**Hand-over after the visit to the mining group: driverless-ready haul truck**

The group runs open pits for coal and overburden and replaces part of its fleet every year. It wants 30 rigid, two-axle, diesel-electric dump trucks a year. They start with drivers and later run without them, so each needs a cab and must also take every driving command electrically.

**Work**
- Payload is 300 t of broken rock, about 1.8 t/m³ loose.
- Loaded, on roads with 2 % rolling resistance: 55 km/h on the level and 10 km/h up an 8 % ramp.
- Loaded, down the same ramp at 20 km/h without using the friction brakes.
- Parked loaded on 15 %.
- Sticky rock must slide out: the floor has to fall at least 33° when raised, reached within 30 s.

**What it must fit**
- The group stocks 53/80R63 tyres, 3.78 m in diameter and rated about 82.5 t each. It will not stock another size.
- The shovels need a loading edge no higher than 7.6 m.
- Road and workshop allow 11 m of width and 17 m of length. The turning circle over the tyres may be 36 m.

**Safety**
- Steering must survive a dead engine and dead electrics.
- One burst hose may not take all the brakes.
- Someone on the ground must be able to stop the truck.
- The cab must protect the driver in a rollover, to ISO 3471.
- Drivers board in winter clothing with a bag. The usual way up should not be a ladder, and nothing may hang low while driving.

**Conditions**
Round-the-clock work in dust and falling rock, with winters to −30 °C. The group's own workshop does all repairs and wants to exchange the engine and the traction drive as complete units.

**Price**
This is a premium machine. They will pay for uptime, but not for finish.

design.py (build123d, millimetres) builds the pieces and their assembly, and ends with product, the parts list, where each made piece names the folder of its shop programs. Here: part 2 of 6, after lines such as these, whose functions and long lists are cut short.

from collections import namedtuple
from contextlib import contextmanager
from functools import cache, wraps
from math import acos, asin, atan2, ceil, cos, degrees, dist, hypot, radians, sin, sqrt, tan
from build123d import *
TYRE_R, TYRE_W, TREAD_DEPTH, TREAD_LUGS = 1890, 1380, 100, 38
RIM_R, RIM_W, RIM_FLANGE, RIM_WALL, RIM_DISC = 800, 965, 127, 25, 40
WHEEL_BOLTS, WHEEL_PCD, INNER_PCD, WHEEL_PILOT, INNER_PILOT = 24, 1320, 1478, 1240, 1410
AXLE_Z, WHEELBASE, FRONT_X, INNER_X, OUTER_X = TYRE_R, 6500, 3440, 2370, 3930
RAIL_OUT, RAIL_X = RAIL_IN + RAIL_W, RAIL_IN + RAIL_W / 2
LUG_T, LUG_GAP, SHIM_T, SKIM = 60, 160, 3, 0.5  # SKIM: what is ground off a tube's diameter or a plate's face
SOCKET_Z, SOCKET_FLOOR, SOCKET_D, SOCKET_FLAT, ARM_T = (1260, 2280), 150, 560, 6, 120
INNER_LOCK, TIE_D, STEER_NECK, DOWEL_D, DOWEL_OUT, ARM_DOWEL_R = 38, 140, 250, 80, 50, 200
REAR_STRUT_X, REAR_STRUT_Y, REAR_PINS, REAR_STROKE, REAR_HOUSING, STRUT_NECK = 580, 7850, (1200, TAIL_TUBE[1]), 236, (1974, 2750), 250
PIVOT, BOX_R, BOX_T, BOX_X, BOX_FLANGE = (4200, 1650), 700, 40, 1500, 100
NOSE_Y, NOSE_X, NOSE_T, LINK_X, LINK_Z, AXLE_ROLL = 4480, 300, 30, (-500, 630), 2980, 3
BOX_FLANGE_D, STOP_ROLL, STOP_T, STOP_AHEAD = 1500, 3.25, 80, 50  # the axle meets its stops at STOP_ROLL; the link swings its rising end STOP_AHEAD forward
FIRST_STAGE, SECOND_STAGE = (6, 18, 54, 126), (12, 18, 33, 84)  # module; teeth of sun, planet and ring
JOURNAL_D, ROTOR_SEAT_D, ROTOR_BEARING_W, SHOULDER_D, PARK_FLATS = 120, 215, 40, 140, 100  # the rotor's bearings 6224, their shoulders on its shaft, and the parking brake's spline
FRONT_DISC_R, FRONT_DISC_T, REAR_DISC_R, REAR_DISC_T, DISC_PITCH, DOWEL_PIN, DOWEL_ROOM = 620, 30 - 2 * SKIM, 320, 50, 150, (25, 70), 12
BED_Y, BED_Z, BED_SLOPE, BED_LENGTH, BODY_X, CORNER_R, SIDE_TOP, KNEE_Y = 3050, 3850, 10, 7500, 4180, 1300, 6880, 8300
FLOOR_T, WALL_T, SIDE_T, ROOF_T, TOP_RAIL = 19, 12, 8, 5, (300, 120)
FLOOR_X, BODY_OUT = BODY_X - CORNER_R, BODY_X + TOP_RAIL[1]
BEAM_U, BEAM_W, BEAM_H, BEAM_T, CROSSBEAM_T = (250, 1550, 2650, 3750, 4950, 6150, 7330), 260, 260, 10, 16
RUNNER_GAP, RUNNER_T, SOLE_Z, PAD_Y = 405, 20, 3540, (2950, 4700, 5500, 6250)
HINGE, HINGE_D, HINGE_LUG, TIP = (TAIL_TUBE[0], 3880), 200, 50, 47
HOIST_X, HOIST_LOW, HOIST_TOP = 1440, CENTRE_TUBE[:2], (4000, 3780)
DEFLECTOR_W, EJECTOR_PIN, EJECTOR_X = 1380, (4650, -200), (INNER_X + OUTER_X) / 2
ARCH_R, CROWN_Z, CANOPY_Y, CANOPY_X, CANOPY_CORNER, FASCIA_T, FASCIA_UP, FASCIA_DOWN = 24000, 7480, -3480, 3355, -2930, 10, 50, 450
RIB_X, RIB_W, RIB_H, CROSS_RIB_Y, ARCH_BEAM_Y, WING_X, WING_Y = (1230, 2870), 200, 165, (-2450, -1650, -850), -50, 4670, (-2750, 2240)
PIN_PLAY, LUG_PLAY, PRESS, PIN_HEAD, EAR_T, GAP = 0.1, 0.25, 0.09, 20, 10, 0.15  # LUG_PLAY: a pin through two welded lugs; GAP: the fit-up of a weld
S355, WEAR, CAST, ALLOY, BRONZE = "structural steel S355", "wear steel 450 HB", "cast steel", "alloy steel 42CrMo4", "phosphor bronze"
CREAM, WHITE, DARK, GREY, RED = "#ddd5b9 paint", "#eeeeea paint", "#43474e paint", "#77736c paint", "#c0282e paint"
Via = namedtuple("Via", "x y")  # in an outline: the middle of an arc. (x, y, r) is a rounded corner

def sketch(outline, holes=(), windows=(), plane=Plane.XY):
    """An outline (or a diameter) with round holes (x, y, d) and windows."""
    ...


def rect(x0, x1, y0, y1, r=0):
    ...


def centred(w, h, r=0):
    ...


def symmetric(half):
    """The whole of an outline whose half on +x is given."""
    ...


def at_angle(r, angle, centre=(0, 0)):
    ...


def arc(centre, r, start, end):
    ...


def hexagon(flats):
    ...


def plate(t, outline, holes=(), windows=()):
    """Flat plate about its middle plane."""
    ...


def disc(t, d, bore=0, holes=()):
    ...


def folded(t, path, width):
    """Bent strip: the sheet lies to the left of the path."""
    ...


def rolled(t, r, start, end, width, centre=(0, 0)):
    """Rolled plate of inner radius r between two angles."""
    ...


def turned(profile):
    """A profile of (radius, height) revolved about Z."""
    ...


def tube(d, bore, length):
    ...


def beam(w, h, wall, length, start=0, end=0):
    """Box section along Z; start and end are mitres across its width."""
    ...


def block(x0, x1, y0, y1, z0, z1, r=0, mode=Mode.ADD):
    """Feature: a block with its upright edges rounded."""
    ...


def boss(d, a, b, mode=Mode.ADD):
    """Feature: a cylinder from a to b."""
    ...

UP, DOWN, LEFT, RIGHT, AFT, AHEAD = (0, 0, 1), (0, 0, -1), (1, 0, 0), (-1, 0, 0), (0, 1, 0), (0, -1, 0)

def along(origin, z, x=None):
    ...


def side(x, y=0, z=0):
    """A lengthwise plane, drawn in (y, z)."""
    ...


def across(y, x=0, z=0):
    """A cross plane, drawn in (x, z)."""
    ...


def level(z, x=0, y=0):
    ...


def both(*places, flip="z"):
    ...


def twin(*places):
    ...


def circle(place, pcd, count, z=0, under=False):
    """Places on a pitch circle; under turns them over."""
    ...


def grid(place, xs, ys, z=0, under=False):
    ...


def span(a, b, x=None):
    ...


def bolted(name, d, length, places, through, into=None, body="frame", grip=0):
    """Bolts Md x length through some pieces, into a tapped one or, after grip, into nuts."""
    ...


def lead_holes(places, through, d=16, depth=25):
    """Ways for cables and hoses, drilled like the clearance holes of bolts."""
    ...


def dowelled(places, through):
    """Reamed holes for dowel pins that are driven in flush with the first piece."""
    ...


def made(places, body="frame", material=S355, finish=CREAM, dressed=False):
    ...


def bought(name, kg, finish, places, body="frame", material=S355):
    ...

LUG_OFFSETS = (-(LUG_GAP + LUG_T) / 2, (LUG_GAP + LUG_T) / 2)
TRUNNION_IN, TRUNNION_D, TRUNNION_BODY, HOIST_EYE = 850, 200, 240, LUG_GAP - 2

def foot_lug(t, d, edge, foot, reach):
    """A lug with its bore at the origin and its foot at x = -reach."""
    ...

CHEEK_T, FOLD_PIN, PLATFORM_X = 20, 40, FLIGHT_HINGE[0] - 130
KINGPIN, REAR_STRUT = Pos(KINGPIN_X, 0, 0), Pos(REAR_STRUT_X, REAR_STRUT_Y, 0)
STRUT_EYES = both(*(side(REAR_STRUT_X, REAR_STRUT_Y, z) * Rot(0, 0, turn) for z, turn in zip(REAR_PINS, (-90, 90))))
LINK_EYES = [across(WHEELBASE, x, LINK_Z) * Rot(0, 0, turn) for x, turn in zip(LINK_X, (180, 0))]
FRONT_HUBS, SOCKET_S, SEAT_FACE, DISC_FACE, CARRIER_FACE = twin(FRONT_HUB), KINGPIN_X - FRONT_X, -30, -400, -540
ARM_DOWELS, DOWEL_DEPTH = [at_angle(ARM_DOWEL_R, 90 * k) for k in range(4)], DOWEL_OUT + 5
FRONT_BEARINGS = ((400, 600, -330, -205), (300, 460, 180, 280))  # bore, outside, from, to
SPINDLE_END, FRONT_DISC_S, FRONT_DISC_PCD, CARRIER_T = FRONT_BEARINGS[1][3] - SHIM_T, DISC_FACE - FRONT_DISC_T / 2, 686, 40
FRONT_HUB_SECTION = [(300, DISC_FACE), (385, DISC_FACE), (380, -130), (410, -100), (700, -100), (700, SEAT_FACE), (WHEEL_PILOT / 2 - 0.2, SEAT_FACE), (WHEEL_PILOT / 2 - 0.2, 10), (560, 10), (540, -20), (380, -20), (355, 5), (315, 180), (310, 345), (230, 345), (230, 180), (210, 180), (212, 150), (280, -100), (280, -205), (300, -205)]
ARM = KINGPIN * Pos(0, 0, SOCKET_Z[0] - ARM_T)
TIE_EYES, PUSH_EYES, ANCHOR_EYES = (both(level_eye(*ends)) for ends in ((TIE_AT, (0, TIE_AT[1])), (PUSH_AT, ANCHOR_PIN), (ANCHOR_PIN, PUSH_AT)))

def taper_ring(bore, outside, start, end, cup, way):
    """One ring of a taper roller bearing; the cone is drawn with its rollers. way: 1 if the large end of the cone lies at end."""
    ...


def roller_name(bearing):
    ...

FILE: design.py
@bought(roller_name(FRONT_BEARINGS[1]), 38, "steel", FRONT_HUBS, "{} spindle")
def make_front_outer_cone():
    return taper_ring(*FRONT_BEARINGS[1], False, 1)


@bought(roller_name(FRONT_BEARINGS[1]), 20, "steel", FRONT_HUBS, "{} front wheel")
def make_front_outer_cup():
    return taper_ring(*FRONT_BEARINGS[1], True, 1)


def on(places, s):
    return [place * Pos(0, 0, s) for place in places]


@bought("metal face seal 460 x 600 x 50", 16, "steel", on(FRONT_HUBS, -395), "{} front wheel")
def make_front_face_seal():
    return tube(600, 460.2, 50)


@made(FRONT_HUBS, "{} front wheel", CAST)
def make_front_hub():
    return turned(FRONT_HUB_SECTION)


@made(on(FRONT_HUBS, SPINDLE_END + SHIM_T / 2), "{} spindle", finish="steel")
def make_front_shim():
    """Sets the wheel bearings: its thickness is chosen at assembly for 0.1 of end play."""
    return disc(SHIM_T, FRONT_BEARINGS[1][0] - 4, 150)


@made(on(FRONT_HUBS, 300), "{} spindle", finish="steel")
def make_bearing_retainer():
    return disc(40, 370)


@made(on(FRONT_HUBS, 350), "{} front wheel")
def make_hub_cap():
    return disc(10, 620)


@made(on(FRONT_HUBS, FRONT_DISC_S), "{} front wheel", ALLOY, "steel")
def make_front_brake_disc():
    """Ground on both faces. Ten dowels centre it and carry its 380 kN m; their holes are reamed through disc and hub, bolted together and match-marked."""
    return disc(FRONT_DISC_T, 2 * FRONT_DISC_R, 610)


CALIPER_HALF, CALIPER_BOLT_X, FRONT_BOLT_Y, REAR_BOLT_Y = FRONT_DISC_S - CARRIER_FACE - CARRIER_T, 45, (-130, -50, 50, 130), (-110, 0, 110)
FRONT_CALIPERS = [p * Rot(0, 0, angle) * Pos(FRONT_DISC_R, 0, FRONT_DISC_S) for p in FRONT_HUBS for angle in (45, 135, 225, 315)]


def caliper_carrier(hub_r, disc_r, bore, count, bolts):
    reach, half = disc_r + 85, max(bolts) + 45
    lobes = [Vector(x, y).rotate(Axis.Z, (k + 0.5) * 360 / count) for k in range(count) for x, y in ((hub_r, -half - 30), (reach, -half), (reach, half), (hub_r, half + 30))]
    return plate(CARRIER_T, [(p.X, p.Y, 30) for p in lobes], [(0, 0, bore)])


def caliper(half_length, half_width, disc_t, discs):
    """Straddles its discs, whose rims lie at x = 0; two pistons press each pad."""
    with BuildPart() as part:
        add(plate(2 * half_width, [(-140, 60 - half_length, 30), (20, -half_length, 30), (85, 25 - half_length, 20), (85, half_length - 25, 20), (20, half_length, 30), (-140, half_length - 60, 30)]))
        for y in (-55, 55):
            boss(95, (-70, y, 0), (-70, y, half_width + 12))
        for z in discs:
            block(-150, 5, -half_length, half_length, z - disc_t / 2 - 0.5, z + disc_t / 2 + 0.5, mode=Mode.SUBTRACT)
    return part.part


@made(on(FRONT_HUBS, CARRIER_FACE + CARRIER_T / 2), "{} spindle")
def make_front_caliper_carrier():
    return caliper_carrier(330, FRONT_DISC_R, 464, 4, FRONT_BOLT_Y)


@bought("disc brake caliper, four pistons, 17.2 MPa", 75, RED, FRONT_CALIPERS, "{} spindle")
def make_front_caliper():
    return caliper(190, CALIPER_HALF, FRONT_DISC_T, [0])


def rings(places, pcd, count, s, under=False):
    return [bolt for place in places for bolt in circle(place, pcd, count, s, under)]


def caliper_bolts(places, ys, s, under=False):
    return [bolt for place in places for bolt in grid(place, (CALIPER_BOLT_X,), ys, s, under)]


bolted("rod ends", 24, 300, rings(twin(ARM), 270, 4, 0, True), "Steering arm, Spindle", "Front rod", "{} spindle")
bolted("steering arms", 36, 180, rings(twin(ARM), 460, 8, 0, True), "Steering arm", "Spindle", "{} spindle")
bolted("front carriers", 36, 110, rings(FRONT_HUBS, 600, 16, CARRIER_FACE + CARRIER_T), "Front caliper carrier", "Spindle", "{} spindle")
bolted("front calipers", 30, 90, caliper_bolts(FRONT_CALIPERS, FRONT_BOLT_Y, -CALIPER_HALF - CARRIER_T, True), "Front caliper carrier", "Front caliper", "{} spindle")
bolted("front discs", 30, 90, rings(FRONT_HUBS, FRONT_DISC_PCD, 20, DISC_FACE - FRONT_DISC_T, True), "Front brake disc", "Front hub", "{} front wheel")
bolted("retainers", 24, 80, rings(FRONT_HUBS, 225, 6, 320), "Bearing retainer, Front shim", "Spindle", "{} spindle")
bolted("hub caps", 16, 35, rings(FRONT_HUBS, 545, 8, 355), "Hub cap", "Front hub", "{} front wheel")

# ---------------------------------------------------------------- rear axle box

AXLE = (WHEELBASE, AXLE_Z)
SHELL_X, HATCH_ANGLE, HATCH_W = BOX_X - BOX_FLANGE, 22, 520
NOSE_TOP, NOSE_LOW = ((NOSE_Y, PIVOT[1] + 230), at_angle(BOX_R, 125, AXLE)), ((NOSE_Y, PIVOT[1] - 230), at_angle(BOX_R, 245, AXLE))


@made(side(0, *AXLE), "axle")
def make_axle_shell():
    """One window at the rear for service, one in front for cooling air and leads."""
    with BuildPart() as part:
        add(disc(2 * SHELL_X, 2 * BOX_R, 2 * (BOX_R - BOX_T)))
        for middle in (0, 180):
            add(plate(HATCH_W, [(0, 0), *(at_angle(2 * BOX_R, middle + way * HATCH_ANGLE) for way in (-1, 1))]), mode=Mode.SUBTRACT)
    return part.part


@made(side(0, *AXLE), "axle")
def make_axle_hatch():
    return rolled(8, BOX_R, -HATCH_ANGLE - 8, HATCH_ANGLE + 8, HATCH_W + 120)


@made(twin(along((BOX_X - BOX_FLANGE / 2, *AXLE), LEFT)), "axle")
def make_axle_flange():
    return disc(BOX_FLANGE, BOX_FLANGE_D, 1060)


@made(both(side(NOSE_X + 20)), "axle")
def make_nose_cheek():
    return plate(40, [NOSE_TOP[0], NOSE_LOW[0], *arc(AXLE, BOX_R + GAP, 245, 125)])


def nose_place(edge, inward):
    (y0, z0), (y1, z1) = edge
    return Pos(0, y0, z0) * Rot(degrees(atan2(z1 - z0, y1 - y0)), 0, 0) * Pos(0, 0, inward * NOSE_T / 2)


DUCT_D, DUCT_AT, NOSE_LEADS = 300, 800, [(x, 330, 70) for x in (-225, -135, -45, 45, 135, 225)] + [(x, 470, 50) for x in (-90, 90)]


@made(nose_place(NOSE_TOP, -1), "axle")
def make_nose_top():
    return plate(NOSE_T, rect(-NOSE_X, NOSE_X, 0, dist(*NOSE_TOP) - 90), [(0, DUCT_AT, DUCT_D), *NOSE_LEADS])


@made(nose_place(NOSE_LOW, 1), "axle")
def make_nose_bottom():
    return plate(NOSE_T, rect(-NOSE_X, NOSE_X, 5, dist(*NOSE_LOW) - 75))


@made(across(NOSE_Y - 30, 0, PIVOT[1]), "axle")
def make_nose_end():
    return plate(60, centred(2 * NOSE_X + 120, 500, 30))


@made(side(0, *PIVOT) * Rot(0, 0, 180), "axle")
def make_pivot_eye():
    return foot_lug(120, 230, 180, 460, NOSE_Y - 60 - PIVOT[0])


@made(both(level(AXLE_Z)), "axle")
def make_nose_gusset():
    return plate(NOSE_T, [(NOSE_X + 40, NOSE_Y + 150), (NOSE_X + 90, NOSE_Y + 150), (SHELL_X - 150, WHEELBASE - BOX_R - 60), (SHELL_X - 150, WHEELBASE - BOX_R), (NOSE_X + 40, WHEELBASE - BOX_R)])


@made(both(*(side(REAR_STRUT_X + x) for x in LUG_OFFSETS)), "axle", dressed=True)
def make_axle_lug():
    """The plain hole takes the sling that holds the raised body for service."""
    pin = (REAR_STRUT_Y, REAR_PINS[0])
    return plate(LUG_T, [*arc(AXLE, BOX_R + GAP, 15, -85), *arc(pin, 130, -92, 70), (pin[0] - 190, pin[1] + 190, 200)], [(*pin, 120), (pin[0] - 540, pin[1] + 220, 90)])


TOWER_X, TOWER_T = 760, 80


@made(both(*(side(x, *AXLE) for x in (REAR_STRUT_X + LUG_OFFSETS[0], TOWER_X))), "axle")
def make_axle_ring():
    """Keeps the shell round under the struts' lugs and each end of the link's cheeks."""
    return disc(LUG_T, 2 * (BOX_R - BOX_T - GAP), 1020)


@made(side(-TOWER_X), "axle")
def make_link_tower():
    """Closes the link's cheeks, and spreads their heel over the shell."""
    return plate(TOWER_T, [*arc(AXLE, BOX_R + GAP, 135, 45), (WHEELBASE + 190, LINK_Z + 200, 30), (WHEELBASE - 190, LINK_Z + 200, 30)])


@made([across(WHEELBASE + y) for y in LUG_OFFSETS], "axle")
def make_link_cheek():
    """The two take the rear tyres' side force, up to 2000 kN, in their own plane along the shell's crown."""
    pin, heel, toe, foot = (LINK_X[0], LINK_Z), TOWER_T / 2 - TOWER_X, TOWER_X + LUG_T / 2, AXLE_Z + sqrt(BOX_R**2 - (LUG_GAP / 2) ** 2)
    return plate(LUG_T, [(heel, foot), (toe, foot), (toe, foot + 40), (pin[0] + 200, LINK_Z - 60, 100), *arc(pin, 150, 20, 90), (heel, LINK_Z + 150)], [(*pin, 120)])


bolted("hatch", 16, 35, [side(x, *AXLE) * Rot(0, 0, angle) * along((BOX_R + 8, 0, 0), LEFT) for x in (-200, 0, 200) for angle in (-HATCH_ANGLE - 4, HATCH_ANGLE + 4)], "Axle hatch", "Axle shell", "axle")

# ---------------------------------------------------------------- wheel drives, measured outward from the axle's flange
# Hub caps, ring gears and gear covers are set in flange sealant. Their oil plugs are left out

DRIVES, PILOT_T, PILOT_BORE = twin(along((BOX_X, *AXLE), LEFT)), 16, 864
MOTOR_D, STATOR_D, GAP_D, SHIELD_T, MOTOR_S, STACK = 960, 900.5, 560, 60, (-1050, -110), (-860, -300)  # honed from tube 960 x 30
REAR_BEARINGS = ((800, 1060, 700, 815), (750, 1000, 1665, 1810))  # they straddle the middle of the dual tyres, at 1650
REDUCER_S = REAR_BEARINGS[1][3]
FRAME_END, END_WALL, CUP_SEAT = REDUCER_S - SHIM_T, REDUCER_S - 100, REAR_BEARINGS[1][2]
INNER_SEAT, RING_SEAT, OUTER_SEAT, HUB_FLAT = 1000, 2120, OUTER_X + SEAT_FACE - BOX_X, 767
MOTOR_FRAME = [(529.8, -50), (529.8, 0), (750, 0), (750, 80), (625, 80), (526, 200), (450, 520), (450, 700), (400, 700), (400, 815), (392, 830), (380, CUP_SEAT - 30), (375, CUP_SEAT), (375, FRAME_END), (110, FRAME_END), (110, END_WALL), (288, END_WALL), (298, END_WALL - 10), (308, 830), (345, 560), (415, 260), (495, 110), (495, 60), (STATOR_D / 2, 20), (STATOR_D / 2, -50)]
REAR_HUB_SECTION = [(530, 620), (610, 620), (610, 920), (630, 940), (770, 940), (770, INNER_SEAT), (INNER_PILOT / 2 - 0.2, INNER_SEAT), (INNER_PILOT / 2 - 0.2, 1040), (675, 1040), (665, INNER_SEAT), (630, INNER_SEAT), (612, 1020), (620, RING_SEAT - 220), (690, RING_SEAT - 40), (700, OUTER_SEAT), (WHEEL_PILOT / 2 - 0.2, OUTER_SEAT), (WHEEL_PILOT / 2 - 0.2, 2440), (600, 2440), (600, RING_SEAT), (500, RING_SEAT), (500, CUP_SEAT), (478, CUP_SEAT), (480, CUP_SEAT - 40), (505, CUP_SEAT - 100), (515, 1100), (530, 1000), (530, 880), (510, 850), (510, 815), (530, 815)]
MOTOR_UNIT, REDUCER = "induction traction motor 1000 kW, 1800 V, frameless", "two-stage planetary reducer 37.33:1, 1000 kN m, sealed, with a passage for brake oil"
DOWEL_PCD, DOWEL_IN, AIR_D, AIR_S = 480, 90, 80, 250
DOWEL_TIP_D, DOWEL_LEAD = DOWEL_D - PIN_PLAY, 3  # a torque dowel's outer end, and the length of its lead-ins
DOWEL_TIGHT, FRAME_ZONE = 0.03, 0.05  # that end's interference in the reducer, h6 in P7; the position zone of the frame's holes
DOWELS, AIR_ANGLES = circle(Pos(), DOWEL_PCD, 6, REDUCER_S), range(15, 360, 30)
VENTS = [(*at_angle(375, 45 * k), 110) for k in range(8)]


@made(DRIVES, "axle", CAST)
def make_motor_frame():
    """The cone flares out to the flange's bolts, and is cored behind the flare for an even wall. The air that has cooled the motor leaves through twelve holes in it."""
    with BuildPart() as part:
        add(turned(MOTOR_FRAME))
        for place in DOWELS:
            boss(DOWEL_D, tuple(place.position), tuple(place.position - (0, 0, 100)), Mode.SUBTRACT)
        for angle in AIR_ANGLES:
            boss(AIR_D, (*at_angle(380, angle), AIR_S), (*at_angle(560, angle), AIR_S), Mode.SUBTRACT)
    return part.part


@made(twin(*(KINGPIN * Pos(*at, SOCKET_Z[0] - DOWEL_IN) for at in ARM_DOWELS)) + [drive * dowel * Pos(0, 0, -DOWEL_IN) for drive in DRIVES for dowel in DOWELS], ["{} spindle"] * 8 + ["axle"] * 12, ALLOY, "steel")
def make_torque_dowel():
    """Four carry a steering arm's 410 kN m. Six share a reducer's 945 kN m, with no play: pressed into the motor frame, and a light press fit in the carrier."""
    tight, tip, end = (DOWEL_D + PRESS) / 2, DOWEL_TIP_D / 2, DOWEL_IN + DOWEL_OUT
    return turned([(0, 0), (tight - 1, 0), (tight, DOWEL_LEAD), (tight, DOWEL_IN - 2), (tip, DOWEL_IN), (tip, end - DOWEL_LEAD), (tip - 2, end), (0, end)])


@made(on(DRIVES, FRAME_END + SHIM_T / 2), "axle", finish="steel")
def make_rear_shim():
    """Sets the hub's bearings: its thickness is chosen at assembly for 0.1 of end play."""
    return disc(SHIM_T, REAR_BEARINGS[1][0] - 10, 220, [(place.position.X, place.position.Y, DOWEL_D + 0.4) for place in DOWELS])


@made(DRIVES, "{} rear wheel", CAST)
def make_rear_hub():
    with BuildPart() as part:
        add(turned(REAR_HUB_SECTION))
        split(bisect_by=Plane.YZ.offset(HUB_FLAT), keep=Keep.BOTTOM)  # for the gate
    return part.part


@bought(roller_name(REAR_BEARINGS[0]), 170, "steel", DRIVES, "axle")
def make_rear_inner_cone():
    return taper_ring(*REAR_BEARINGS[0], False, -1)


@bought(roller_name(REAR_BEARINGS[0]), 90, "steel", DRIVES, "{} rear wheel")
def make_rear_inner_cup():
    return taper_ring(*REAR_BEARINGS[0], True, -1)


@bought(roller_name(REAR_BEARINGS[1]), 145, "steel", DRIVES, "axle")
def make_rear_outer_cone():
    return taper_ring(*REAR_BEARINGS[1], False, 1)


@bought(roller_name(REAR_BEARINGS[1]), 80, "steel", DRIVES, "{} rear wheel")
def make_rear_outer_cup():
    return taper_ring(*REAR_BEARINGS[1], True, 1)


@bought("metal face seal 900 x 1060 x 60", 45, "steel", on(DRIVES, 625), "{} rear wheel")
def make_rear_face_seal():
    return tube(1060, 900.2, 60)


@made(on(DRIVES, MOTOR_S[0]), "axle", finish=GREY)
def make_motor_housing():
    return tube(MOTOR_D, STATOR_D, MOTOR_S[1] - MOTOR_S[0])


@made(on(DRIVES, MOTOR_S[1] + SHIELD_T / 2), "axle", finish=GREY)
def make_drive_shield():
    return disc(SHIELD_T, 1050, ROTOR_SEAT_D, VENTS)


@made(on(DRIVES, MOTOR_S[0] - SHIELD_T / 2), "axle", finish=GREY)
def make_brake_shield():
    return disc(SHIELD_T, MOTOR_D + 10, ROTOR_SEAT_D, VENTS)


@made([place for s in (MOTOR_S[1] + SHIELD_T, MOTOR_S[1] - PILOT_T, MOTOR_S[0]) for place in on(DRIVES, s + PILOT_T / 2)], "axle", finish=GREY)
def make_pilot_ring():
    """Welded to the shields and ground true to their bearing seats: two centre the rotor in the stator's bore, the third the motor on the reducer's axis."""
    return disc(PILOT_T, STATOR_D - PIN_PLAY, PILOT_BORE)


@bought(MOTOR_UNIT, 1900, "copper", DRIVES, "axle")
def make_stator():
    """The stack, with a ring of end windings on each side."""
    (a, b), r, out = STACK, GAP_D / 2 + 2, STATOR_D / 2
    return turned([(r, a), (r + 15, a), (r + 25, a - 140), (out - 55, a - 140), (out - 45, a), (out, a), (out, b), (out - 45, b), (out - 55, b + 140), (r + 25, b + 140), (r + 15, b), (r, b)])


PARK_S, DRIVE_FACE, COVER_T, COVER_BORE, COVER_PCD, PARK_HUB, STUB_D = MOTOR_S[0] - SHIELD_T, MOTOR_S[1] + SHIELD_T, 10, 200, 260, 15, 40
DRIVE_SHOULDER = DRIVE_FACE - 1 - ROTOR_BEARING_W
ROTOR_BEARINGS = on(DRIVES, DRIVE_SHOULDER) + on(DRIVES, PARK_S)
OUTER_COVERS = on(DRIVES, DRIVE_FACE) + [p * Rot(180, 0, 0) for p in on(DRIVES, PARK_S)]  # Z points away from the bearing
INNER_COVERS = [p * Rot(180, 0, 30) for p in on(DRIVES, MOTOR_S[1])] + [p * Rot(0, 0, 30) for p in on(DRIVES, MOTOR_S[0])]


@made(on(INNER_COVERS + OUTER_COVERS, COVER_T / 2), "axle", finish=GREY)
def make_bearing_cover():
    """One on each side of a rotor bearing carries its seal. The outer two hold the outer rings, with 1 mm for the shaft to grow."""
    return disc(COVER_T, COVER_PCD + 40, COVER_BORE)


def labyrinth(shaft):
    """Grease grooves round the shaft, and a grease chamber toward the bearing."""
    r, out = shaft / 2 + 0.3, COVER_BORE / 2
    grooves = [p for z in (12, 8) for p in ((r, z), (r + 3, z), (r + 3, z - 2), (r, z - 2))]
    return turned([(r, 4), (out - 6, 4), (out - 6, 0), (out, 0), (out, 14), (r, 14), *grooves])


@bought(f"labyrinth grease seal {JOURNAL_D} x {COVER_BORE} x 14", 1.8, "bronze", OUTER_COVERS, "axle", BRONZE)
def make_outer_labyrinth():
    return labyrinth(JOURNAL_D)


@bought(f"labyrinth grease seal {SHOULDER_D} x {COVER_BORE} x 14", 1.5, "bronze", INNER_COVERS, "axle", BRONZE)
def make_inner_labyrinth():
    return labyrinth(SHOULDER_D)


@bought(MOTOR_UNIT, 1250, "steel", DRIVES, "{} rotor")
def make_rotor():
    """Cage rotor on its shaft. The splines at both ends are drawn as hexagons, and the speed sensor's toothed stub plain"""
    (a, b), r, near, far = STACK, GAP_D / 2, PARK_S + ROTOR_BEARING_W, DRIVE_SHOULDER
    journal, shoulder, first, last = JOURNAL_D / 2, SHOULDER_D / 2, MOTOR_S[0] + 30, MOTOR_S[1] - 30
    brake_end = [(0, PARK_S - PARK_HUB), (journal, PARK_S - PARK_HUB), (journal, near), (shoulder, near), (shoulder, first, 10), (105, first)]
    drive_end = [(105, last), (shoulder, last, 10), (shoulder, far), (journal, far), (journal, 100), (0, 100)]
    with BuildPart() as part:
        add(turned([*brake_end, (105, a), (200, a), (200, a - 50), (r - 10, a - 50), (r - 10, a), (r, a), (r, b), (r - 10, b), (r - 10, b + 50), (200, b + 50), (200, b), (105, b), *drive_end]))
        extrude(sketch(hexagon(PARK_FLATS), plane=Plane.XY.offset(PARK_S - 115)), 115 - PARK_HUB)
        boss(STUB_D, (0, 0, PARK_S - 115), (0, 0, PARK_S - 190))
        extrude(sketch(hexagon(80.2), plane=Plane.XY.offset(-10)), 110, mode=Mode.SUBTRACT)
    return part.part


ROTOR_BEARING = f"ball bearing 6224 M C3, {JOURNAL_D} x {ROTOR_SEAT_D} x {ROTOR_BEARING_W}, insulated, brass cage, limiting speed 4000 rpm or more"  # packed with synthetic high-speed grease


def raceway(play):
    """Where the inner ring, drawn with its balls, meets the outer."""
    land, side_land = 76 + play, 6 - play
    return [(land, 0), (land, side_land), Via(land + 20, ROTOR_BEARING_W / 2), (land, ROTOR_BEARING_W - side_land), (land, ROTOR_BEARING_W)]


@bought(ROTOR_BEARING, 3.3, "steel", ROTOR_BEARINGS, "{} rotor")
def make_rotor_bearing_inner():
    return turned([(JOURNAL_D / 2, 0), *raceway(0), (JOURNAL_D / 2, ROTOR_BEARING_W)])


@bought(ROTOR_BEARING, 2.8, "steel", ROTOR_BEARINGS, "axle")
def make_rotor_bearing_outer():
    return turned([(ROTOR_SEAT_D / 2, 0), *raceway(0.1), (ROTOR_SEAT_D / 2, ROTOR_BEARING_W)])


PARK_UNIT = "spring-applied multi-disc parking brake 25 kN m"  # the two hold 990 kN; 500 t on 15% pull 730


@bought(PARK_UNIT, 150, DARK, on(DRIVES, PARK_S), "axle")
def make_parking_brake():
    return turned([(201, 0), (300, 0), (300, -30), (240, -30), (240, -140), (230, -150), (STUB_D / 2 + 3, -150), (STUB_D / 2 + 3, -121), (201, -121)])


@bought(PARK_UNIT, 60, "steel", on(DRIVES, PARK_S), "{} rotor")
def make_parking_discs():
    with BuildPart() as part:
        add(turned([(0, -PARK_HUB), (110, -PARK_HUB), *(p for s in (-20, -55, -90) for p in ((110, s), (200, s), (200, s - 15), (110, s - 15))), (110, -120), (0, -120)]))
        extrude(sketch(hexagon(PARK_FLATS - PRESS)), -120, mode=Mode.SUBTRACT)
    return part.part


@bought("motor speed sensor, two channels, 24 V", 2, "black plastic", [p * Rot(180, 0, 0) for p in on(DRIVES, PARK_S - 150)], "axle")
def make_speed_sensor():
    """Surrounds the rotor's stub, with a gap of 1."""
    return turned([(0, 45), (STUB_D / 2 + 1, 45), (STUB_D / 2 + 1, 0), (75, 0), (75, 10), (35, 10), (35, 60), (0, 60)])


def pitch_radii(stage):
    """Of sun, planet and ring, and the radius on which the planets stand."""
    sun, planet, ring = (stage[0] * teeth / 2 for teeth in stage[1:])
    return sun, planet, ring, sun + planet


SUN_1, PLANET_1, RING_1, ORBIT_1 = pitch_radii(FIRST_STAGE)
SUN_2, PLANET_2, RING_2, ORBIT_2 = pitch_radii(SECOND_STAGE)
FIRST_S, SECOND_S, COVER_S, CARRIER_END = (1900, 2060), (2130, 2370), 2460, 2560
PLANET_ANGLES, STAGE_WALL, TWIN_HALF, REAR_CARRIER_PCD = (0, 120, 240), FIRST_S[1] + 30, 170, 280
REAR_DISC_S = CARRIER_END + CARRIER_T + TWIN_HALF  # midway between the two discs
SUN_END = REAR_DISC_S + (DISC_PITCH + REAR_DISC_T) / 2


@bought(REDUCER, 170, "steel", DRIVES, "{} rotor")
def make_sun_shaft():
    """From the rotor through both stages to the service brake. Gears are drawn at their pitch circles, splines as hexagons"""
    end = SUN_END - 2 * DISC_PITCH
    with BuildPart() as part:
        add(turned([(0, 100), (50, 100), (50, FIRST_S[0]), (SUN_1, FIRST_S[0]), (SUN_1, FIRST_S[1]), (50, FIRST_S[1]), (50, end), (0, end)]))
        extrude(sketch(hexagon(80)), 100)
        extrude(sketch(hexagon(80), plane=Plane.XY.offset(end)), 2 * DISC_PITCH)
    return part.part


@bought(REDUCER, 85, "steel", [p * Pos(*at_angle(ORBIT_1, a), FIRST_S[0]) for p in DRIVES for a in PLANET_ANGLES], [f"{{}} first planet {k}" for k in (1, 2, 3)] * 2)
def make_first_planet():
    return tube(2 * PLANET_1 - 1, 110.1, FIRST_S[1] - FIRST_S[0])

@bought(REDUCER, 140, "steel", DRIVES, "{} first carrier")
def make_first_carrier():
    """Carries the first planets, and is the second stage's sun."""
    with BuildPart() as part:
        add(turned([(50.05, FIRST_S[1] + 1), (300, FIRST_S[1] + 1), (300, STAGE_WALL - 1), (SUN_2, STAGE_WALL - 1), (SUN_2, SECOND_S[1]), (50.05, SECOND_S[1])]))
        for angle in PLANET_ANGLES:
            boss(110, (*at_angle(ORBIT_1, angle), FIRST_S[0] - 1), (*at_angle(ORBIT_1, angle), FIRST_S[1] + 1))
            boss(140, (*at_angle(ORBIT_1, angle), FIRST_S[0] - 15), (*at_angle(ORBIT_1, angle), FIRST_S[0] - 1))
    return part.part


@bought(REDUCER, 190, "steel", [p * Pos(*at_angle(ORBIT_2, a), SECOND_S[0]) for p in DRIVES for a in PLANET_ANGLES], [f"{{}} second planet {k}" for k in (1, 2, 3)] * 2)
def make_second_planet():
    return tube(2 * PLANET_2 - 1, 160.1, SECOND_S[1] - SECOND_S[0])


@bought(REDUCER, 1250, GREY, DRIVES, "axle")
def make_fixed_carrier():
    """Holds the first ring and the second planets' pins, and clamps the hub's outer bearing.
    Its blind dowel holes come 2 under size; bolted to its motor frame and match-marked, it is bored and reamed to P7 through the frame's holes, which guide the bar."""
    a, b = SECOND_S[0] - 1, SECOND_S[1] + 1
    with BuildPart() as part:
        add(turned([(50.05, REDUCER_S), (425, REDUCER_S), (425, STAGE_WALL), (480, STAGE_WALL), (480, COVER_S - 20), (250, COVER_S - 20), (250, CARRIER_END), (50.05, CARRIER_END), (50.05, b), (SUN_2 + 0.05, b), (SUN_2 + 0.05, STAGE_WALL), (RING_1, STAGE_WALL), (RING_1, FIRST_S[0] - 20), (50.05, FIRST_S[0] - 20)]))
        for angle in PLANET_ANGLES:
            x, y = at_angle(ORBIT_2, angle)
            boss(2 * PLANET_2 + 30, (x, y, a), (x, y, b), Mode.SUBTRACT)
            boss(160, (x, y, a), (x, y, b))
        for place in DOWELS:
            boss(DOWEL_TIP_D - DOWEL_TIGHT, tuple(place.position), tuple(place.position + (0, 0, DOWEL_DEPTH)), Mode.SUBTRACT)
    return part.part


@bought(REDUCER, 850, "steel", on(DRIVES, RING_SEAT), "{} rear wheel")
def make_ring_gear():
    return tube(1199.6, 2 * RING_2, COVER_S - RING_SEAT)


@made(on(DRIVES, COVER_S + 20), "{} rear wheel")
def make_gear_cover():
    return disc(40, 1194, 600)


@bought("metal face seal 500 x 600 x 40", 10, "steel", on(DRIVES, COVER_S), "{} rear wheel")
def make_cover_seal():
    return tube(600, 500.2, 40)


REAR_CALIPERS = [p * Rot(0, 0, angle) * Pos(REAR_DISC_R, 0, REAR_DISC_S) for p in DRIVES for angle in (0, 180)]
DOWEL_SLOT_AT, DOWEL_SLOT = (0, REAR_CARRIER_PCD / 2, 0), (DOWEL_PIN[0], DOWEL_PIN[0] + 3, 10)  # width, length, corner radius


def rear_carrier_plate():
    return caliper_carrier(150, REAR_DISC_R, 170, 2, REAR_BOLT_Y)


@made([p * Rot(0, 0, 90) for p in on(DRIVES, CARRIER_END + CARRIER_T / 2)], "axle", finish=DARK)
def make_rear_caliper_carrier():
    """One dowel places it on the reducer; the other clocks it, in a slot along the line of the two."""
    with BuildPart() as part:
        add(rear_carrier_plate())
        extrude(sketch(centred(*DOWEL_SLOT), plane=Plane.XY.shift_origin(DOWEL_SLOT_AT)), CARRIER_T, both=True, mode=Mode.SUBTRACT)
    return part.part


@bought(f"armature brake disc 640 x {REAR_DISC_T} on a hardened splined hub", 135, "steel", on(DRIVES, SUN_END - DISC_PITCH) + on(DRIVES, SUN_END), "{} rotor", ALLOY)
def make_rear_brake_disc():
    """Two to a motor: a loaded stop from 65 km/h, 29 MJ a side, warms them by 215 K."""
    with BuildPart() as part:
        add(turned([(0, 0), (REAR_DISC_R, 0), (REAR_DISC_R, -REAR_DISC_T), (80, -REAR_DISC_T), (80, -DISC_PITCH), (0, -DISC_PITCH)]))
        extrude(sketch(hexagon(80.2)), -DISC_PITCH, mode=Mode.SUBTRACT)
    return part.part


@bought("armature brake caliper for two discs, eight pistons, worked at 2.5 MPa", 130, RED, REAR_CALIPERS, "axle")
def make_rear_caliper():
    return caliper(170, TWIN_HALF, REAR_DISC_T, (-DISC_PITCH / 2, DISC_PITCH / 2))


DISC_DOWELS, CARRIER_DOWELS = rings(FRONT_HUBS, FRONT_DISC_PCD, 10, DISC_FACE - FRONT_DISC_T, True), rings([p * Rot(0, 0, 90) for p in DRIVES], REAR_CARRIER_PCD, 2, CARRIER_END + CARRIER_T)


@bought("hardened dowel pin ISO 8734, 25 x 70", 0.27, "steel", DISC_DOWELS + CARRIER_DOWELS, ["{} front wheel"] * len(DISC_DOWELS) + ["axle"] * len(CARRIER_DOWELS), ALLOY)
def make_dowel_pin():
    r, length = DOWEL_PIN[0] / 2, DOWEL_PIN[1]
    return turned([(0, 0), (r - 1, 0), (r, -3), (r, 3 - length), (r - 1, -length), (0, -length)])


BRAKE_INLETS, BRAKE_PORTS = [p * along((520, 0, 300), LEFT) for p in DRIVES], [p * Pos(170, 0, END_WALL) * Rot(180, 0, 0) for p in DRIVES]
lead_holes(BRAKE_INLETS + BRAKE_PORTS, "Motor frame, Rear shim", 24, 140)
dowelled(DISC_DOWELS, "Front brake disc, Front hub")
dowelled(CARRIER_DOWELS, "Rear caliper carrier, Fixed carrier")
bolted("motor frames", 36, 150, rings(DRIVES, 1370, 32, 80), "Motor frame", "Axle flange", "axle")
bolted("motors", 20, 130, rings(DRIVES, 1004, 12, MOTOR_S[1], True), "Drive shield", "Motor frame", "axle")
bolted("brake shields", 16, 120, rings(DRIVES, 930, 8, PARK_S, True), "Brake shield", "Motor housing", "axle")
bolted("stators", 20, 60, [drive * Rot(0, 0, 90 * k) * along((MOTOR_D / 2, 0, sum(STACK) / 2), LEFT) for drive in DRIVES for k in range(4)], "Motor housing", "Stator", "axle")
for k, end in enumerate(("drive", "brake")):
    for title, covers in (("inner", INNER_COVERS), ("outer", OUTER_COVERS)):
        bolted(f"{title} {end} covers", 12, 30, rings(covers[2 * k : 2 * k + 2], COVER_PCD, 6, COVER_T), "Bearing cover", f"{end.capitalize()} shield", "axle")
bolted("parking brakes", 20, 60, rings(DRIVES, 545, 12, PARK_S - 30, True), "Parking brake", "Brake shield", "axle")
bolted("speed sensors", 12, 30, rings(DRIVES, 110, 2, PARK_S - 160, True), "Speed sensor", "Parking brake", "axle")
bolted("carriers", 36, 150, rings([p * Rot(0, 0, 30) for p in DRIVES], DOWEL_PCD, 6, END_WALL, True), "Motor frame, Rear shim", "Fixed carrier", "axle")
bolted("ring gears", 36, 440, rings(DRIVES, 1104, 30, COVER_S + 40), "Gear cover, Ring gear", "Rear hub", "{} rear wheel")
bolted("rear carriers", 24, 80, rings(DRIVES, REAR_CARRIER_PCD, 10, CARRIER_END + CARRIER_T), "Rear caliper carrier", "Fixed carrier", "axle")
bolted("rear calipers", 24, 380, caliper_bolts(REAR_CALIPERS, REAR_BOLT_Y, TWIN_HALF), "Rear caliper", "Rear caliper carrier", "axle")

# ---------------------------------------------------------------- wheels

OUTER_WHEELS, INNER_WHEELS = FRONT_HUBS + on(DRIVES, OUTER_X - BOX_X), on(DRIVES, INNER_X - BOX_X)
WHEEL_BODIES, WHEEL_UNIT = ["{} front wheel"] * 2 + ["{} rear wheel"] * 4, "tyre 53/80R63 E4 on five-piece rim 38.00/5.0"


def rim(seat, pilot):
    """Base, flanges, lock ring and the disc that bolts to the hub."""
    bead, out, inside, lip = RIM_W / 2, RIM_W / 2 + 80, RIM_R - RIM_WALL, RIM_R + RIM_FLANGE
    return turned([(inside, -out), (lip - 20, -out), (lip, 20 - out), (lip, -bead), (RIM_R, -bead), (RIM_R, bead), (lip, bead), (lip, out + 10), (lip - 20, out + 30), (lip - 45, out + 30), (lip - 55, out), (RIM_R + 40, out), (RIM_R + 40, out + 40), (RIM_R + 30, out + 50), (inside, out + 50), (inside, seat + RIM_DISC), (pilot / 2, seat + RIM_DISC), (pilot / 2, seat), (inside, seat)])


@bought(WHEEL_UNIT, 1700, "#b5ae9c paint", OUTER_WHEELS, WHEEL_BODIES[:4])
def make_rim():
    return rim(SEAT_FACE, WHEEL_PILOT)


@bought(WHEEL_UNIT, 1600, "#b5ae9c paint", INNER_WHEELS, "{} rear wheel")
def make_inner_rim():
    return rim(INNER_SEAT + BOX_X - INNER_X, INNER_PILOT)


@bought(WHEEL_UNIT, 3900, "#4d4944 rubber", OUTER_WHEELS + INNER_WHEELS, WHEEL_BODIES, "rubber NR")
def make_tyre():
    """Rock tread: staggered grooves run from each shoulder toward a closed middle."""
    bead, lip, half, floor = RIM_W / 2, RIM_R + RIM_FLANGE, TYRE_W / 2, TYRE_R - TREAD_DEPTH
    outside = [(RIM_R, bead), (lip + 2, bead), (lip + 8, bead + 100), (1030, half - 66), (1130, half - 33), (1230, half - 13), (1330, half - 2), (1440, half), (1450, half - 12), (1660, half - 25), (TYRE_R - 50, half - 70), (TYRE_R - 15, 345), (TYRE_R - 45, 340), (TYRE_R - 45, 328), (TYRE_R - 13, 323), (TYRE_R, 120)]
    inside = [(1690, 200), (1650, 430), (1540, 560), (1330, 600), (1150, 550), (950, 420), (RIM_R, 380)]
    flip = lambda points: [Via(p.x, -p.y) if isinstance(p, Via) else (p[0], -p[1], *p[2:]) for p in reversed(points)]
    with BuildPart() as groove:
        extrude(sketch([(-40, 40), (-25, 40), (45, 330), (25, half + 10), (-55, half + 10), (-15, 330)], plane=Plane.YZ.offset(1600)), 320, dir=LEFT)
        extrude(sketch([(TYRE_R + 20, 30), (floor + 40, 30), (floor, 330), (floor - 30, half - 110), (1620, half - 50), (1620, half + 20), (TYRE_R + 20, half + 20)], plane=Plane.XZ), 100, both=True, mode=Mode.INTERSECT)
    with BuildPart() as part:
        add(turned(outside + flip(outside) + flip(inside) + inside))
        with Locations([Rot(0, 0, (k + 0.5) * 180 / TREAD_LUGS) * Rot(180 * (k % 2), 0, 0) for k in range(2 * TREAD_LUGS)]):
            add(groove.part, mode=Mode.SUBTRACT)
    return part.part


# The wheels' studs and nuts are drawn as bolts
bolted("front wheels", 30, 90, rings(FRONT_HUBS, WHEEL_PCD, WHEEL_BOLTS, SEAT_FACE + RIM_DISC), "Rim", "Front hub", "{} front wheel")
bolted("inner wheels", 30, 90, rings(DRIVES, INNER_PCD, WHEEL_BOLTS, INNER_SEAT + RIM_DISC), "Inner rim", "Rear hub", "{} rear wheel")
bolted("outer wheels", 30, 90, rings(DRIVES, WHEEL_PCD, WHEEL_BOLTS, OUTER_SEAT + RIM_DISC), "Rim", "Rear hub", "{} rear wheel")


# ---------------------------------------------------------------- body. On the bed, u runs up the floor and w stands square to it

BED = Pos(0, BED_Y, BED_Z) * Rot(BED_SLOPE, 0, 0)
RUNNER_WEBS = [RAIL_X + way * (RUNNER_GAP + RUNNER_T) / 2 for way in (-1, 1)]
RUNNER_FRONT, RIB_OUT, SOLE_END = -280, 100, 6500
CANOPY_IN = BODY_OUT - FASCIA_T


def bed(u, w):
    point = (BED * Pos(0, u, w)).position
    return point.Y, point.Z


def wall_y(z, u=-WALL_T):
    """Where the front wall's outer face lies at height z."""
    return BED_Y + u / cos(radians(BED_SLOPE)) - (z - BED_Z) * tan(radians(BED_SLOPE))


def roof_z(x, below=0):
    """The canopy's underside, or an arch that runs below it."""
    return CROWN_Z - ARCH_R + sqrt((ARCH_R - below) ** 2 - x**2)


def arch(x, below):
    return [(x, roof_z(x, below)), Via(0, roof_z(0, below)), (-x, roof_z(x, below))]


@made(BED * level(FLOOR_T / 2), "body", WEAR, dressed=True)
def make_body_floor():
    return plate(FLOOR_T, rect(-FLOOR_X, FLOOR_X, 0, BED_LENGTH))


@made(both(BED * across(BED_LENGTH / 2, FLOOR_X, CORNER_R)), "body", WEAR, dressed=True)
def make_body_corner():
    return rolled(WALL_T, CORNER_R - WALL_T, -90, 0, BED_LENGTH)


TAIL_TOP = bed(BED_LENGTH, CORNER_R + 60)


@made(both(side(BODY_X - SIDE_T / 2)), "body", WEAR, dressed=True)
def make_body_side():
    return plate(SIDE_T, [bed(0, CORNER_R), bed(BED_LENGTH, CORNER_R), TAIL_TOP, (KNEE_Y, SIDE_TOP), (wall_y(SIDE_TOP, 0), SIDE_TOP)])


@made(BED * across(-WALL_T / 2), "body", WEAR, dressed=True)
def make_front_wall():
    r, top = BODY_OUT - FLOOR_X, lambda x: (roof_z(x) - BED_Z) / cos(radians(BED_SLOPE)) - 0.25
    return plate(WALL_T, symmetric([*arc((FLOOR_X, r), r, -90, 0), (BODY_OUT, top(BODY_OUT)), Via(0, top(0))]))


KNEE_ANGLE = degrees(atan2(SIDE_TOP - TAIL_TOP[1], TAIL_TOP[0] - KNEE_Y))
TOP_RAIL_X, TOP_RAIL_Z = BODY_X + TOP_RAIL[1] / 2, SIDE_TOP - TOP_RAIL[0] / 2
TOP_RAIL_Y = (wall_y(TOP_RAIL_Z, 0), KNEE_Y - TOP_RAIL[0] / 2 * tan(radians(KNEE_ANGLE / 2)))


@made(twin(along((TOP_RAIL_X, TOP_RAIL_Y[0], TOP_RAIL_Z), AFT, UP)), "body")
def make_top_rail():
    return beam(*TOP_RAIL, 8, TOP_RAIL_Y[1] - TOP_RAIL_Y[0], -BED_SLOPE, KNEE_ANGLE / 2)


@made(twin(along((TOP_RAIL_X, TOP_RAIL_Y[1], TOP_RAIL_Z), AFT, UP) * Rot(0, -KNEE_ANGLE, 0)), "body")
def make_tail_rail():
    return beam(*TOP_RAIL, 8, 1350, -KNEE_ANGLE / 2, 45)


@made([BED * side(-FLOOR_X, u, -BEAM_H / 2) for u in BEAM_U], "body")
def make_crossbeam():
    """With its strip of floor: 150 MPa over the runners under the heaped load."""
    return beam(BEAM_W, BEAM_H, CROSSBEAM_T, 2 * FLOOR_X)


RIB_DROP = BEAM_H - RIB_OUT
RIB_R = CORNER_R + RIB_OUT - BEAM_T


@made(both(*(BED * across(u + way * (BEAM_W - BEAM_T) / 2, FLOOR_X, CORNER_R) for u in BEAM_U for way in (-1, 1))), "body")
def make_corner_rib():
    return plate(BEAM_T, arc((0, 0), CORNER_R + GAP / 2, -90, 0) + arc((0, -RIB_DROP), RIB_R - GAP / 2, 0, -90))


@made(both(*(BED * across(u, FLOOR_X, CORNER_R - RIB_DROP) for u in BEAM_U)), "body", dressed=True)
def make_rib_cover():
    return rolled(BEAM_T, RIB_R, -90, 0, BEAM_W)


@made(both(*(side(x) for x in RUNNER_WEBS)), "body", dressed=True)
def make_runner_web():
    """Notched over the crossbeams."""
    half, deep, low = BEAM_W / 2 + GAP, -BEAM_H - GAP, SOLE_Z + RUNNER_T
    notches = [bed(u + du, w) for u in reversed(BEAM_U) for du, w in ((half, 0), (half, deep), (-half, deep), (-half, 0))]
    front = bed(RUNNER_FRONT, 0)
    return plate(RUNNER_T, [front, (front[0], low), (HINGE[0] + 150, low, 400), bed(BED_LENGTH + 20, -290), bed(BED_LENGTH + 20, 0), *notches], [(*HINGE, HINGE_D + 6), (*HOIST_TOP, 150), (*bed(6850, -200), 90)])


@made(both(level(SOLE_Z + RUNNER_T / 2, RAIL_X)), "body")
def make_runner_sole():
    half = RUNNER_GAP / 2 + RUNNER_T + 10
    return plate(RUNNER_T, rect(-half, half, bed(RUNNER_FRONT, 0)[0], SOLE_END))


@made(both(*(across(y + way * 60, RAIL_X, SOLE_Z + RUNNER_T) for y in PAD_Y for way in (-1, 1))), "body")
def make_runner_stiffener():
    """Two stand on the sole over each body pad, and lead its 460 kN into the webs."""
    return plate(30, rect(-RUNNER_GAP / 2, RUNNER_GAP / 2, 0, 200))


@made(both(*(side(RAIL_X + way * (RUNNER_GAP / 2 + RUNNER_T + HINGE_LUG / 2), *HINGE) for way in (-1, 1))), "body")
def make_hinge_lug():
    return disc(HINGE_LUG, 540, HINGE_D)


HOIST_BEAM_U, HOIST_BEAM_H = (420, 1380), 300


@made([BED * across(u) for u in HOIST_BEAM_U], "body")
def make_hoist_beam():
    """With blocks and brackets, two beams run through the runners from lug to lug."""
    half = RUNNER_WEBS[0] - RUNNER_T / 2
    return plate(LUG_T, rect(-half, half, -HOIST_BEAM_H, 0))


@made(both(*(BED * across(u, RAIL_X) for u in HOIST_BEAM_U)), "body")
def make_runner_block():
    return plate(LUG_T, rect(-RUNNER_GAP / 2, RUNNER_GAP / 2, -HOIST_BEAM_H, 0))


@made(both(*(BED * across(u) for u in HOIST_BEAM_U)), "body")
def make_hoist_bracket():
    return plate(LUG_T, rect(RUNNER_WEBS[1] + RUNNER_T / 2, HOIST_X + LUG_GAP / 2 + LUG_T + 20, -HOIST_BEAM_H, 0))


@made(both(*(side(HOIST_X + x) for x in LUG_OFFSETS)), "body")
def make_hoist_lug():
    front, back = HOIST_BEAM_U[0] + LUG_T / 2, HOIST_BEAM_U[1] - LUG_T / 2
    return plate(LUG_T, [bed(back, 0), bed(front, 0), bed(front, -HOIST_BEAM_H), *arc(HOIST_TOP, 180, -93, -65), bed(back, -HOIST_BEAM_H)], [(*HOIST_TOP, 160)])


TOWER_NOSE, TOWER_W = -620, 1200


@made(both(*(BED * side(x) for x in RUNNER_WEBS)), "body")
def make_tower_cheek():
    return plate(RUNNER_T, [(-WALL_T, 0), (-WALL_T, 3250), (-170, 3250), (-260, 2100, 1500), (TOWER_NOSE, TOWER_W + 130), (TOWER_NOSE, TOWER_W - 130), (RUNNER_FRONT, 0)], [(-310, TOWER_W, 260), (-190, 600, 140), (-190, 1800, 140)])


@made(both(*(BED * level(w, RAIL_X, -WALL_T - 70) for w in (920, 1550, 2300, 3120))), "body")
def make_tower_gusset():
    return plate(WALL_T, centred(RUNNER_GAP, 140))


@made(both(BED * across(TOWER_NOSE - RUNNER_T / 2, RAIL_X, TOWER_W)), "body")
def make_tower_plate():
    return plate(RUNNER_T, centred(RUNNER_GAP + 100, 300, 20))


DEFLECTOR_U = (1100, 5050)


@made(both(BED * level(DEFLECTOR_W, BODY_X)), "body", dressed=True)
def make_rock_deflector():
    return plate(WALL_T, [(0, DEFLECTOR_U[0]), (160, DEFLECTOR_U[0], 40), (620, DEFLECTOR_U[1], 40), (0, DEFLECTOR_U[1])])


@made(both(*(BED * across(u, BODY_X, DEFLECTOR_W + WALL_T / 2) for u in (3320, 4140, 4960))), "body")
def make_deflector_gusset():
    return plate(BEAM_T, [(0, 0), (400, 0), (400, 15), (15, 130), (0, 130)])


@made(both(*(BED * side(EJECTOR_X + x) for x in (-30, 30))), "body")
def make_ejector_lug():
    foot = BEAM_U[4] - BEAM_W / 2
    return plate(20, [(foot, -140), (foot, 0), *arc(EJECTOR_PIN, 60, 130, 290)], [(*EJECTOR_PIN, FOLD_PIN)])


EJECTOR_AT = (EJECTOR_X, *bed(*EJECTOR_PIN))


@made(both(side(*EJECTOR_AT)), "{} ejector")
def make_rock_ejector():
    """Hangs between the dual tyres"""
    return plate(38, [*arc((0, 0), 55, 0, 180), (-55, -1900), (0, -2000, 10), (55, -1900)], [(0, 0, FOLD_PIN + 1)])


# ---------------------------------------------------------------- canopy

ROOF_END = wall_y(roof_z(BODY_OUT), 0) + 60
CORNER_A, CORNER_B = (CANOPY_X, CANOPY_Y), (CANOPY_IN, CANOPY_CORNER)
CORNER_WAY = (Vector(*CORNER_B) - Vector(*CORNER_A)).normalized()
SIDE_LOW, SIDE_HIGH = roof_z(CANOPY_IN) - FASCIA_DOWN + 25, roof_z(CANOPY_IN) + FASCIA_UP + 25
SIDE_BEAM = (200, 150)


def roof(setback):
    half, length = degrees(asin(CANOPY_IN / (ARCH_R + ROOF_T))), ROOF_END - CANOPY_Y
    with BuildPart() as part:
        add(rolled(ROOF_T, ARCH_R, 90 - half, 90 + half, length, (0, -ARCH_R)))
        for way in (1, -1):
            split(bisect_by=Plane((way * CANOPY_X, 0, length / 2), z_dir=(way * CORNER_WAY.Y, 0, CORNER_WAY.X)).offset(-setback), keep=Keep.BOTTOM)
    return part.part


@made(across((CANOPY_Y + ROOF_END) / 2, 0, CROWN_Z), "body")
def make_canopy_roof():
    return roof(GAP)


@made(across(CANOPY_Y - FASCIA_T / 2), "body", dressed=True)
def make_front_fascia():
    return plate(FASCIA_T, arch(CANOPY_X, FASCIA_DOWN)[::-1] + arch(CANOPY_X, -FASCIA_UP))


@made(both(along((*CORNER_A, 0), (CORNER_WAY.Y, -CORNER_WAY.X, 0), CORNER_WAY) * Pos(0, 0, FASCIA_T / 2)), "body", dressed=True)
def make_corner_fascia():
    length = dist(CORNER_A, CORNER_B)
    return plate(FASCIA_T, [(0, roof_z(CANOPY_X, FASCIA_DOWN)), (length, SIDE_LOW), (length, SIDE_HIGH), (0, roof_z(CANOPY_X, -FASCIA_UP))])


@made(both(side(BODY_OUT - FASCIA_T / 2)), "body", dressed=True)
def make_side_fascia():
    return plate(FASCIA_T, [(CANOPY_CORNER, SIDE_LOW), (wall_y(SIDE_LOW), SIDE_LOW), (wall_y(SIDE_HIGH), SIDE_HIGH), (CANOPY_CORNER, SIDE_HIGH)])


@made(twin(along((CANOPY_IN - SIDE_BEAM[1] / 2, CANOPY_CORNER, SIDE_LOW + SIDE_BEAM[0] / 2), AFT, UP)), "body")
def make_canopy_beam():
    return beam(*SIDE_BEAM, 6, wall_y(SIDE_LOW + SIDE_BEAM[0] / 2) - CANOPY_CORNER, 0, -BED_SLOPE)


CROSS_RIB_H, RIB_T, ARCH_BEAM = 110, 8, (260, 330)


def rib_floor(x):
    return round(roof_z(x) - RIB_H)


def canopy_rib(x):
    """A channel under the roof, its legs slotted over the cross ribs; Z runs forward from the front axle."""
    a, b, low = x - RIB_W / 2, x + RIB_W / 2, rib_floor(x)
    end = wall_y(roof_z(a))
    with BuildPart() as part:
        with Locations((0, 0, -(CANOPY_Y + end) / 2)):
            add(folded(RIB_T, [(a, roof_z(a + RIB_T)), (a, low), (b, low), (b, roof_z(b))], end - CANOPY_Y))
        for y in CROSS_RIB_Y:
            block(a - 1, b + 1, roof_z(b, CROSS_RIB_H) - 2, CROWN_Z, -y - 6, -y + 6, mode=Mode.SUBTRACT)
    return part.part


def mirrored(shape):
    with BuildPart() as part:
        add(mirror(shape, Plane.YZ, mode=Mode.PRIVATE))
    return part.part


@made(across(0), "body")
def make_left_inner_rib():
    return canopy_rib(RIB_X[0])


@made(across(0), "body")
def make_right_inner_rib():
    return mirrored(canopy_rib(RIB_X[0]))


@made(across(0), "body")
def make_left_outer_rib():
    return canopy_rib(RIB_X[1])


@made(across(0), "body")
def make_right_outer_rib():
    return mirrored(canopy_rib(RIB_X[1]))


@made([across(y) for y in CROSS_RIB_Y], "body")
def make_cross_rib():
    return plate(BEAM_T, arch(CANOPY_IN, CROSS_RIB_H)[::-1] + arch(CANOPY_IN, GAP / 2))


ARCH_BEAM_X = CANOPY_IN - SIDE_BEAM[1]


@made([across(ARCH_BEAM_Y + way * (ARCH_BEAM[0] - BEAM_T) / 2) for way in (-1, 1)], "body")
def make_arch_web():
    """Notched under the four ribs."""
    top, edge = [], ARCH_BEAM_X
    for x in (*RIB_X[::-1], None):
        stop = x + RIB_W / 2 + GAP if x else -edge
        top += [(edge, roof_z(edge, GAP / 2)), Via((edge + stop) / 2, roof_z((edge + stop) / 2, GAP / 2))]
        if x:
            edge = x - RIB_W / 2 - GAP
            top += [(stop, roof_z(stop, GAP / 2)), (stop, rib_floor(x) - GAP), (edge, rib_floor(x) - GAP)]
    return plate(BEAM_T, symmetric(top) + arch(ARCH_BEAM_X, ARCH_BEAM[1])[::-1])


@made(across(ARCH_BEAM_Y, 0, CROWN_Z), "body")
def make_arch_sole():
    r = ARCH_R - ARCH_BEAM[1] - GAP / 2
    half = degrees(asin((ARCH_BEAM_X - 1) / r))
    return rolled(BEAM_T, r - BEAM_T, 90 - half, 90 + half, ARCH_BEAM[0], (0, -ARCH_R))


@made(both(*(side(x + 40, wall_y(rib_floor(x)), rib_floor(x)) for x in RIB_X)), "body")
def make_canopy_knee():
    drop = 800
    lean = drop * tan(radians(BED_SLOPE))
    return plate(WALL_T, [(0, 0), (-1500, 0), (-1500, -30), (-200, -260, 600), (lean - 40, -drop), (lean, -drop)])


WING_ROOT, WING_TIP, WING_BAYS = (BODY_OUT, SIDE_LOW + 225), (WING_X, SIDE_LOW + 55), 10


@made(both(across(sum(WING_Y) / 2)), "body", dressed=True)
def make_canopy_wing():
    return folded(RIB_T, [WING_ROOT, WING_TIP], WING_Y[1] - WING_Y[0])


@made(both(*(across(WING_Y[0] + BEAM_T / 2 + k * (WING_Y[1] - WING_Y[0] - BEAM_T) / WING_BAYS) for k in range(WING_BAYS + 1))), "body")
def make_wing_gusset():
    return plate(BEAM_T, [WING_ROOT, (BODY_OUT, SIDE_LOW + 25), (WING_X, SIDE_LOW + 40), WING_TIP])


# ---------------------------------------------------------------- hoist cylinders


def tipped(point):
    return at_angle(dist(point, HINGE), degrees(atan2(point[1] - HINGE[1], point[0] - HINGE[0])) - TIP, HINGE)


HOIST_LENGTH = dist(HOIST_LOW, HOIST_TOP)
STAGE_STROKE = (dist(HOIST_LOW, tipped(HOIST_TOP)) - HOIST_LENGTH) / 3
HOISTS = both(span((HOIST_X, *HOIST_LOW), (HOIST_X, *HOIST_TOP), LEFT), flip="x")
HOIST_UNIT = "telescopic cylinder, three stages 370/300/230, double acting, 20 MPa, with counterbalance valve"
HOIST_TUBES, HOIST_GLAND = ((420, 370), (340, 300), (270, 230), (160, 0)), 100


def hoist_tube(k):
    """Barrel (0), two sleeves and rod (3): each inner one has a long piston that stops on the gland of the one outside it."""
    (out, bore), low, top = (d / 2 for d in HOIST_TUBES[k]), 260 + 30 * (k + 1 if k else 0), HOIST_LENGTH - 350 + 60 * k  # the barrel starts above the centre tube's end
    out -= PIN_PLAY / 2 * bool(k)
    piston, collar = (HOIST_TUBES[k - 1][1] - PIN_PLAY) / 2, top - 60 - HOIST_GLAND - STAGE_STROKE
    outside = [(piston, low), (piston, collar), (out, collar)] if k else [(out, low)]
    if not bore:
        return turned([(0, low), *outside, (out, HOIST_LENGTH - 110), (0, HOIST_LENGTH - 110)])
    neck, hole, foot = HOIST_TUBES[k + 1][0] / 2, 40 * bool(k), 290 + 30 * (k + 1)
    return turned([(hole, low), *outside, (out, top), (neck, top), (neck, top - HOIST_GLAND), (bore, top - HOIST_GLAND), (bore, foot), (hole, foot)])


def hoist_eye(z, d):
    boss(d + 130, (-HOIST_EYE / 2, 0, z), (HOIST_EYE / 2, 0, z))
    boss(d, (-HOIST_EYE, 0, z), (HOIST_EYE, 0, z), Mode.SUBTRACT)


@bought(HOIST_UNIT, 570, CREAM, HOISTS, "{} hoist barrel")
def make_hoist_barrel():
    with BuildPart() as part:
        add(hoist_tube(0))
        block(-HOIST_EYE / 2, HOIST_EYE / 2, -120, 120, 0, 270)
        hoist_eye(0, TRUNNION_D)
        block(-70, 70, 190, 270, 260, 460, 10)  # valve block with both ports
    return part.part


@bought(HOIST_UNIT, 335, "chrome", HOISTS, "{} first stage")
def make_first_stage():
    return hoist_tube(1)


@bought(HOIST_UNIT, 270, "chrome", HOISTS, "{} second stage")
def make_second_stage():
    return hoist_tube(2)


@bought(HOIST_UNIT, 335, "chrome", HOISTS, "{} hoist rod")
def make_hoist_rod():
    with BuildPart() as part:
        add(hoist_tube(3))
        hoist_eye(HOIST_LENGTH, 160)
    return part.part


# ---------------------------------------------------------------- spherical bearings, pins and their caps

SPHERICAL = {120: (132, 160, 180, 70), 160: (172, 200, 230, 80)}  # ISO 12240: spacer, ball, outside, width. The races' circlips are left out
STEER_EYES, STEER_PIN_BODIES = TIE_EYES + PUSH_EYES + ANCHOR_EYES, ["{} spindle"] * 4 + ["frame"] * 2
EYES_120 = STEER_EYES + STRUT_EYES + LINK_EYES
PIN_120_BODIES = STEER_PIN_BODIES + ["axle"] * 2 + ["frame"] * 2 + ["axle", "frame"]
PIVOT_AT = side(0, *PIVOT)
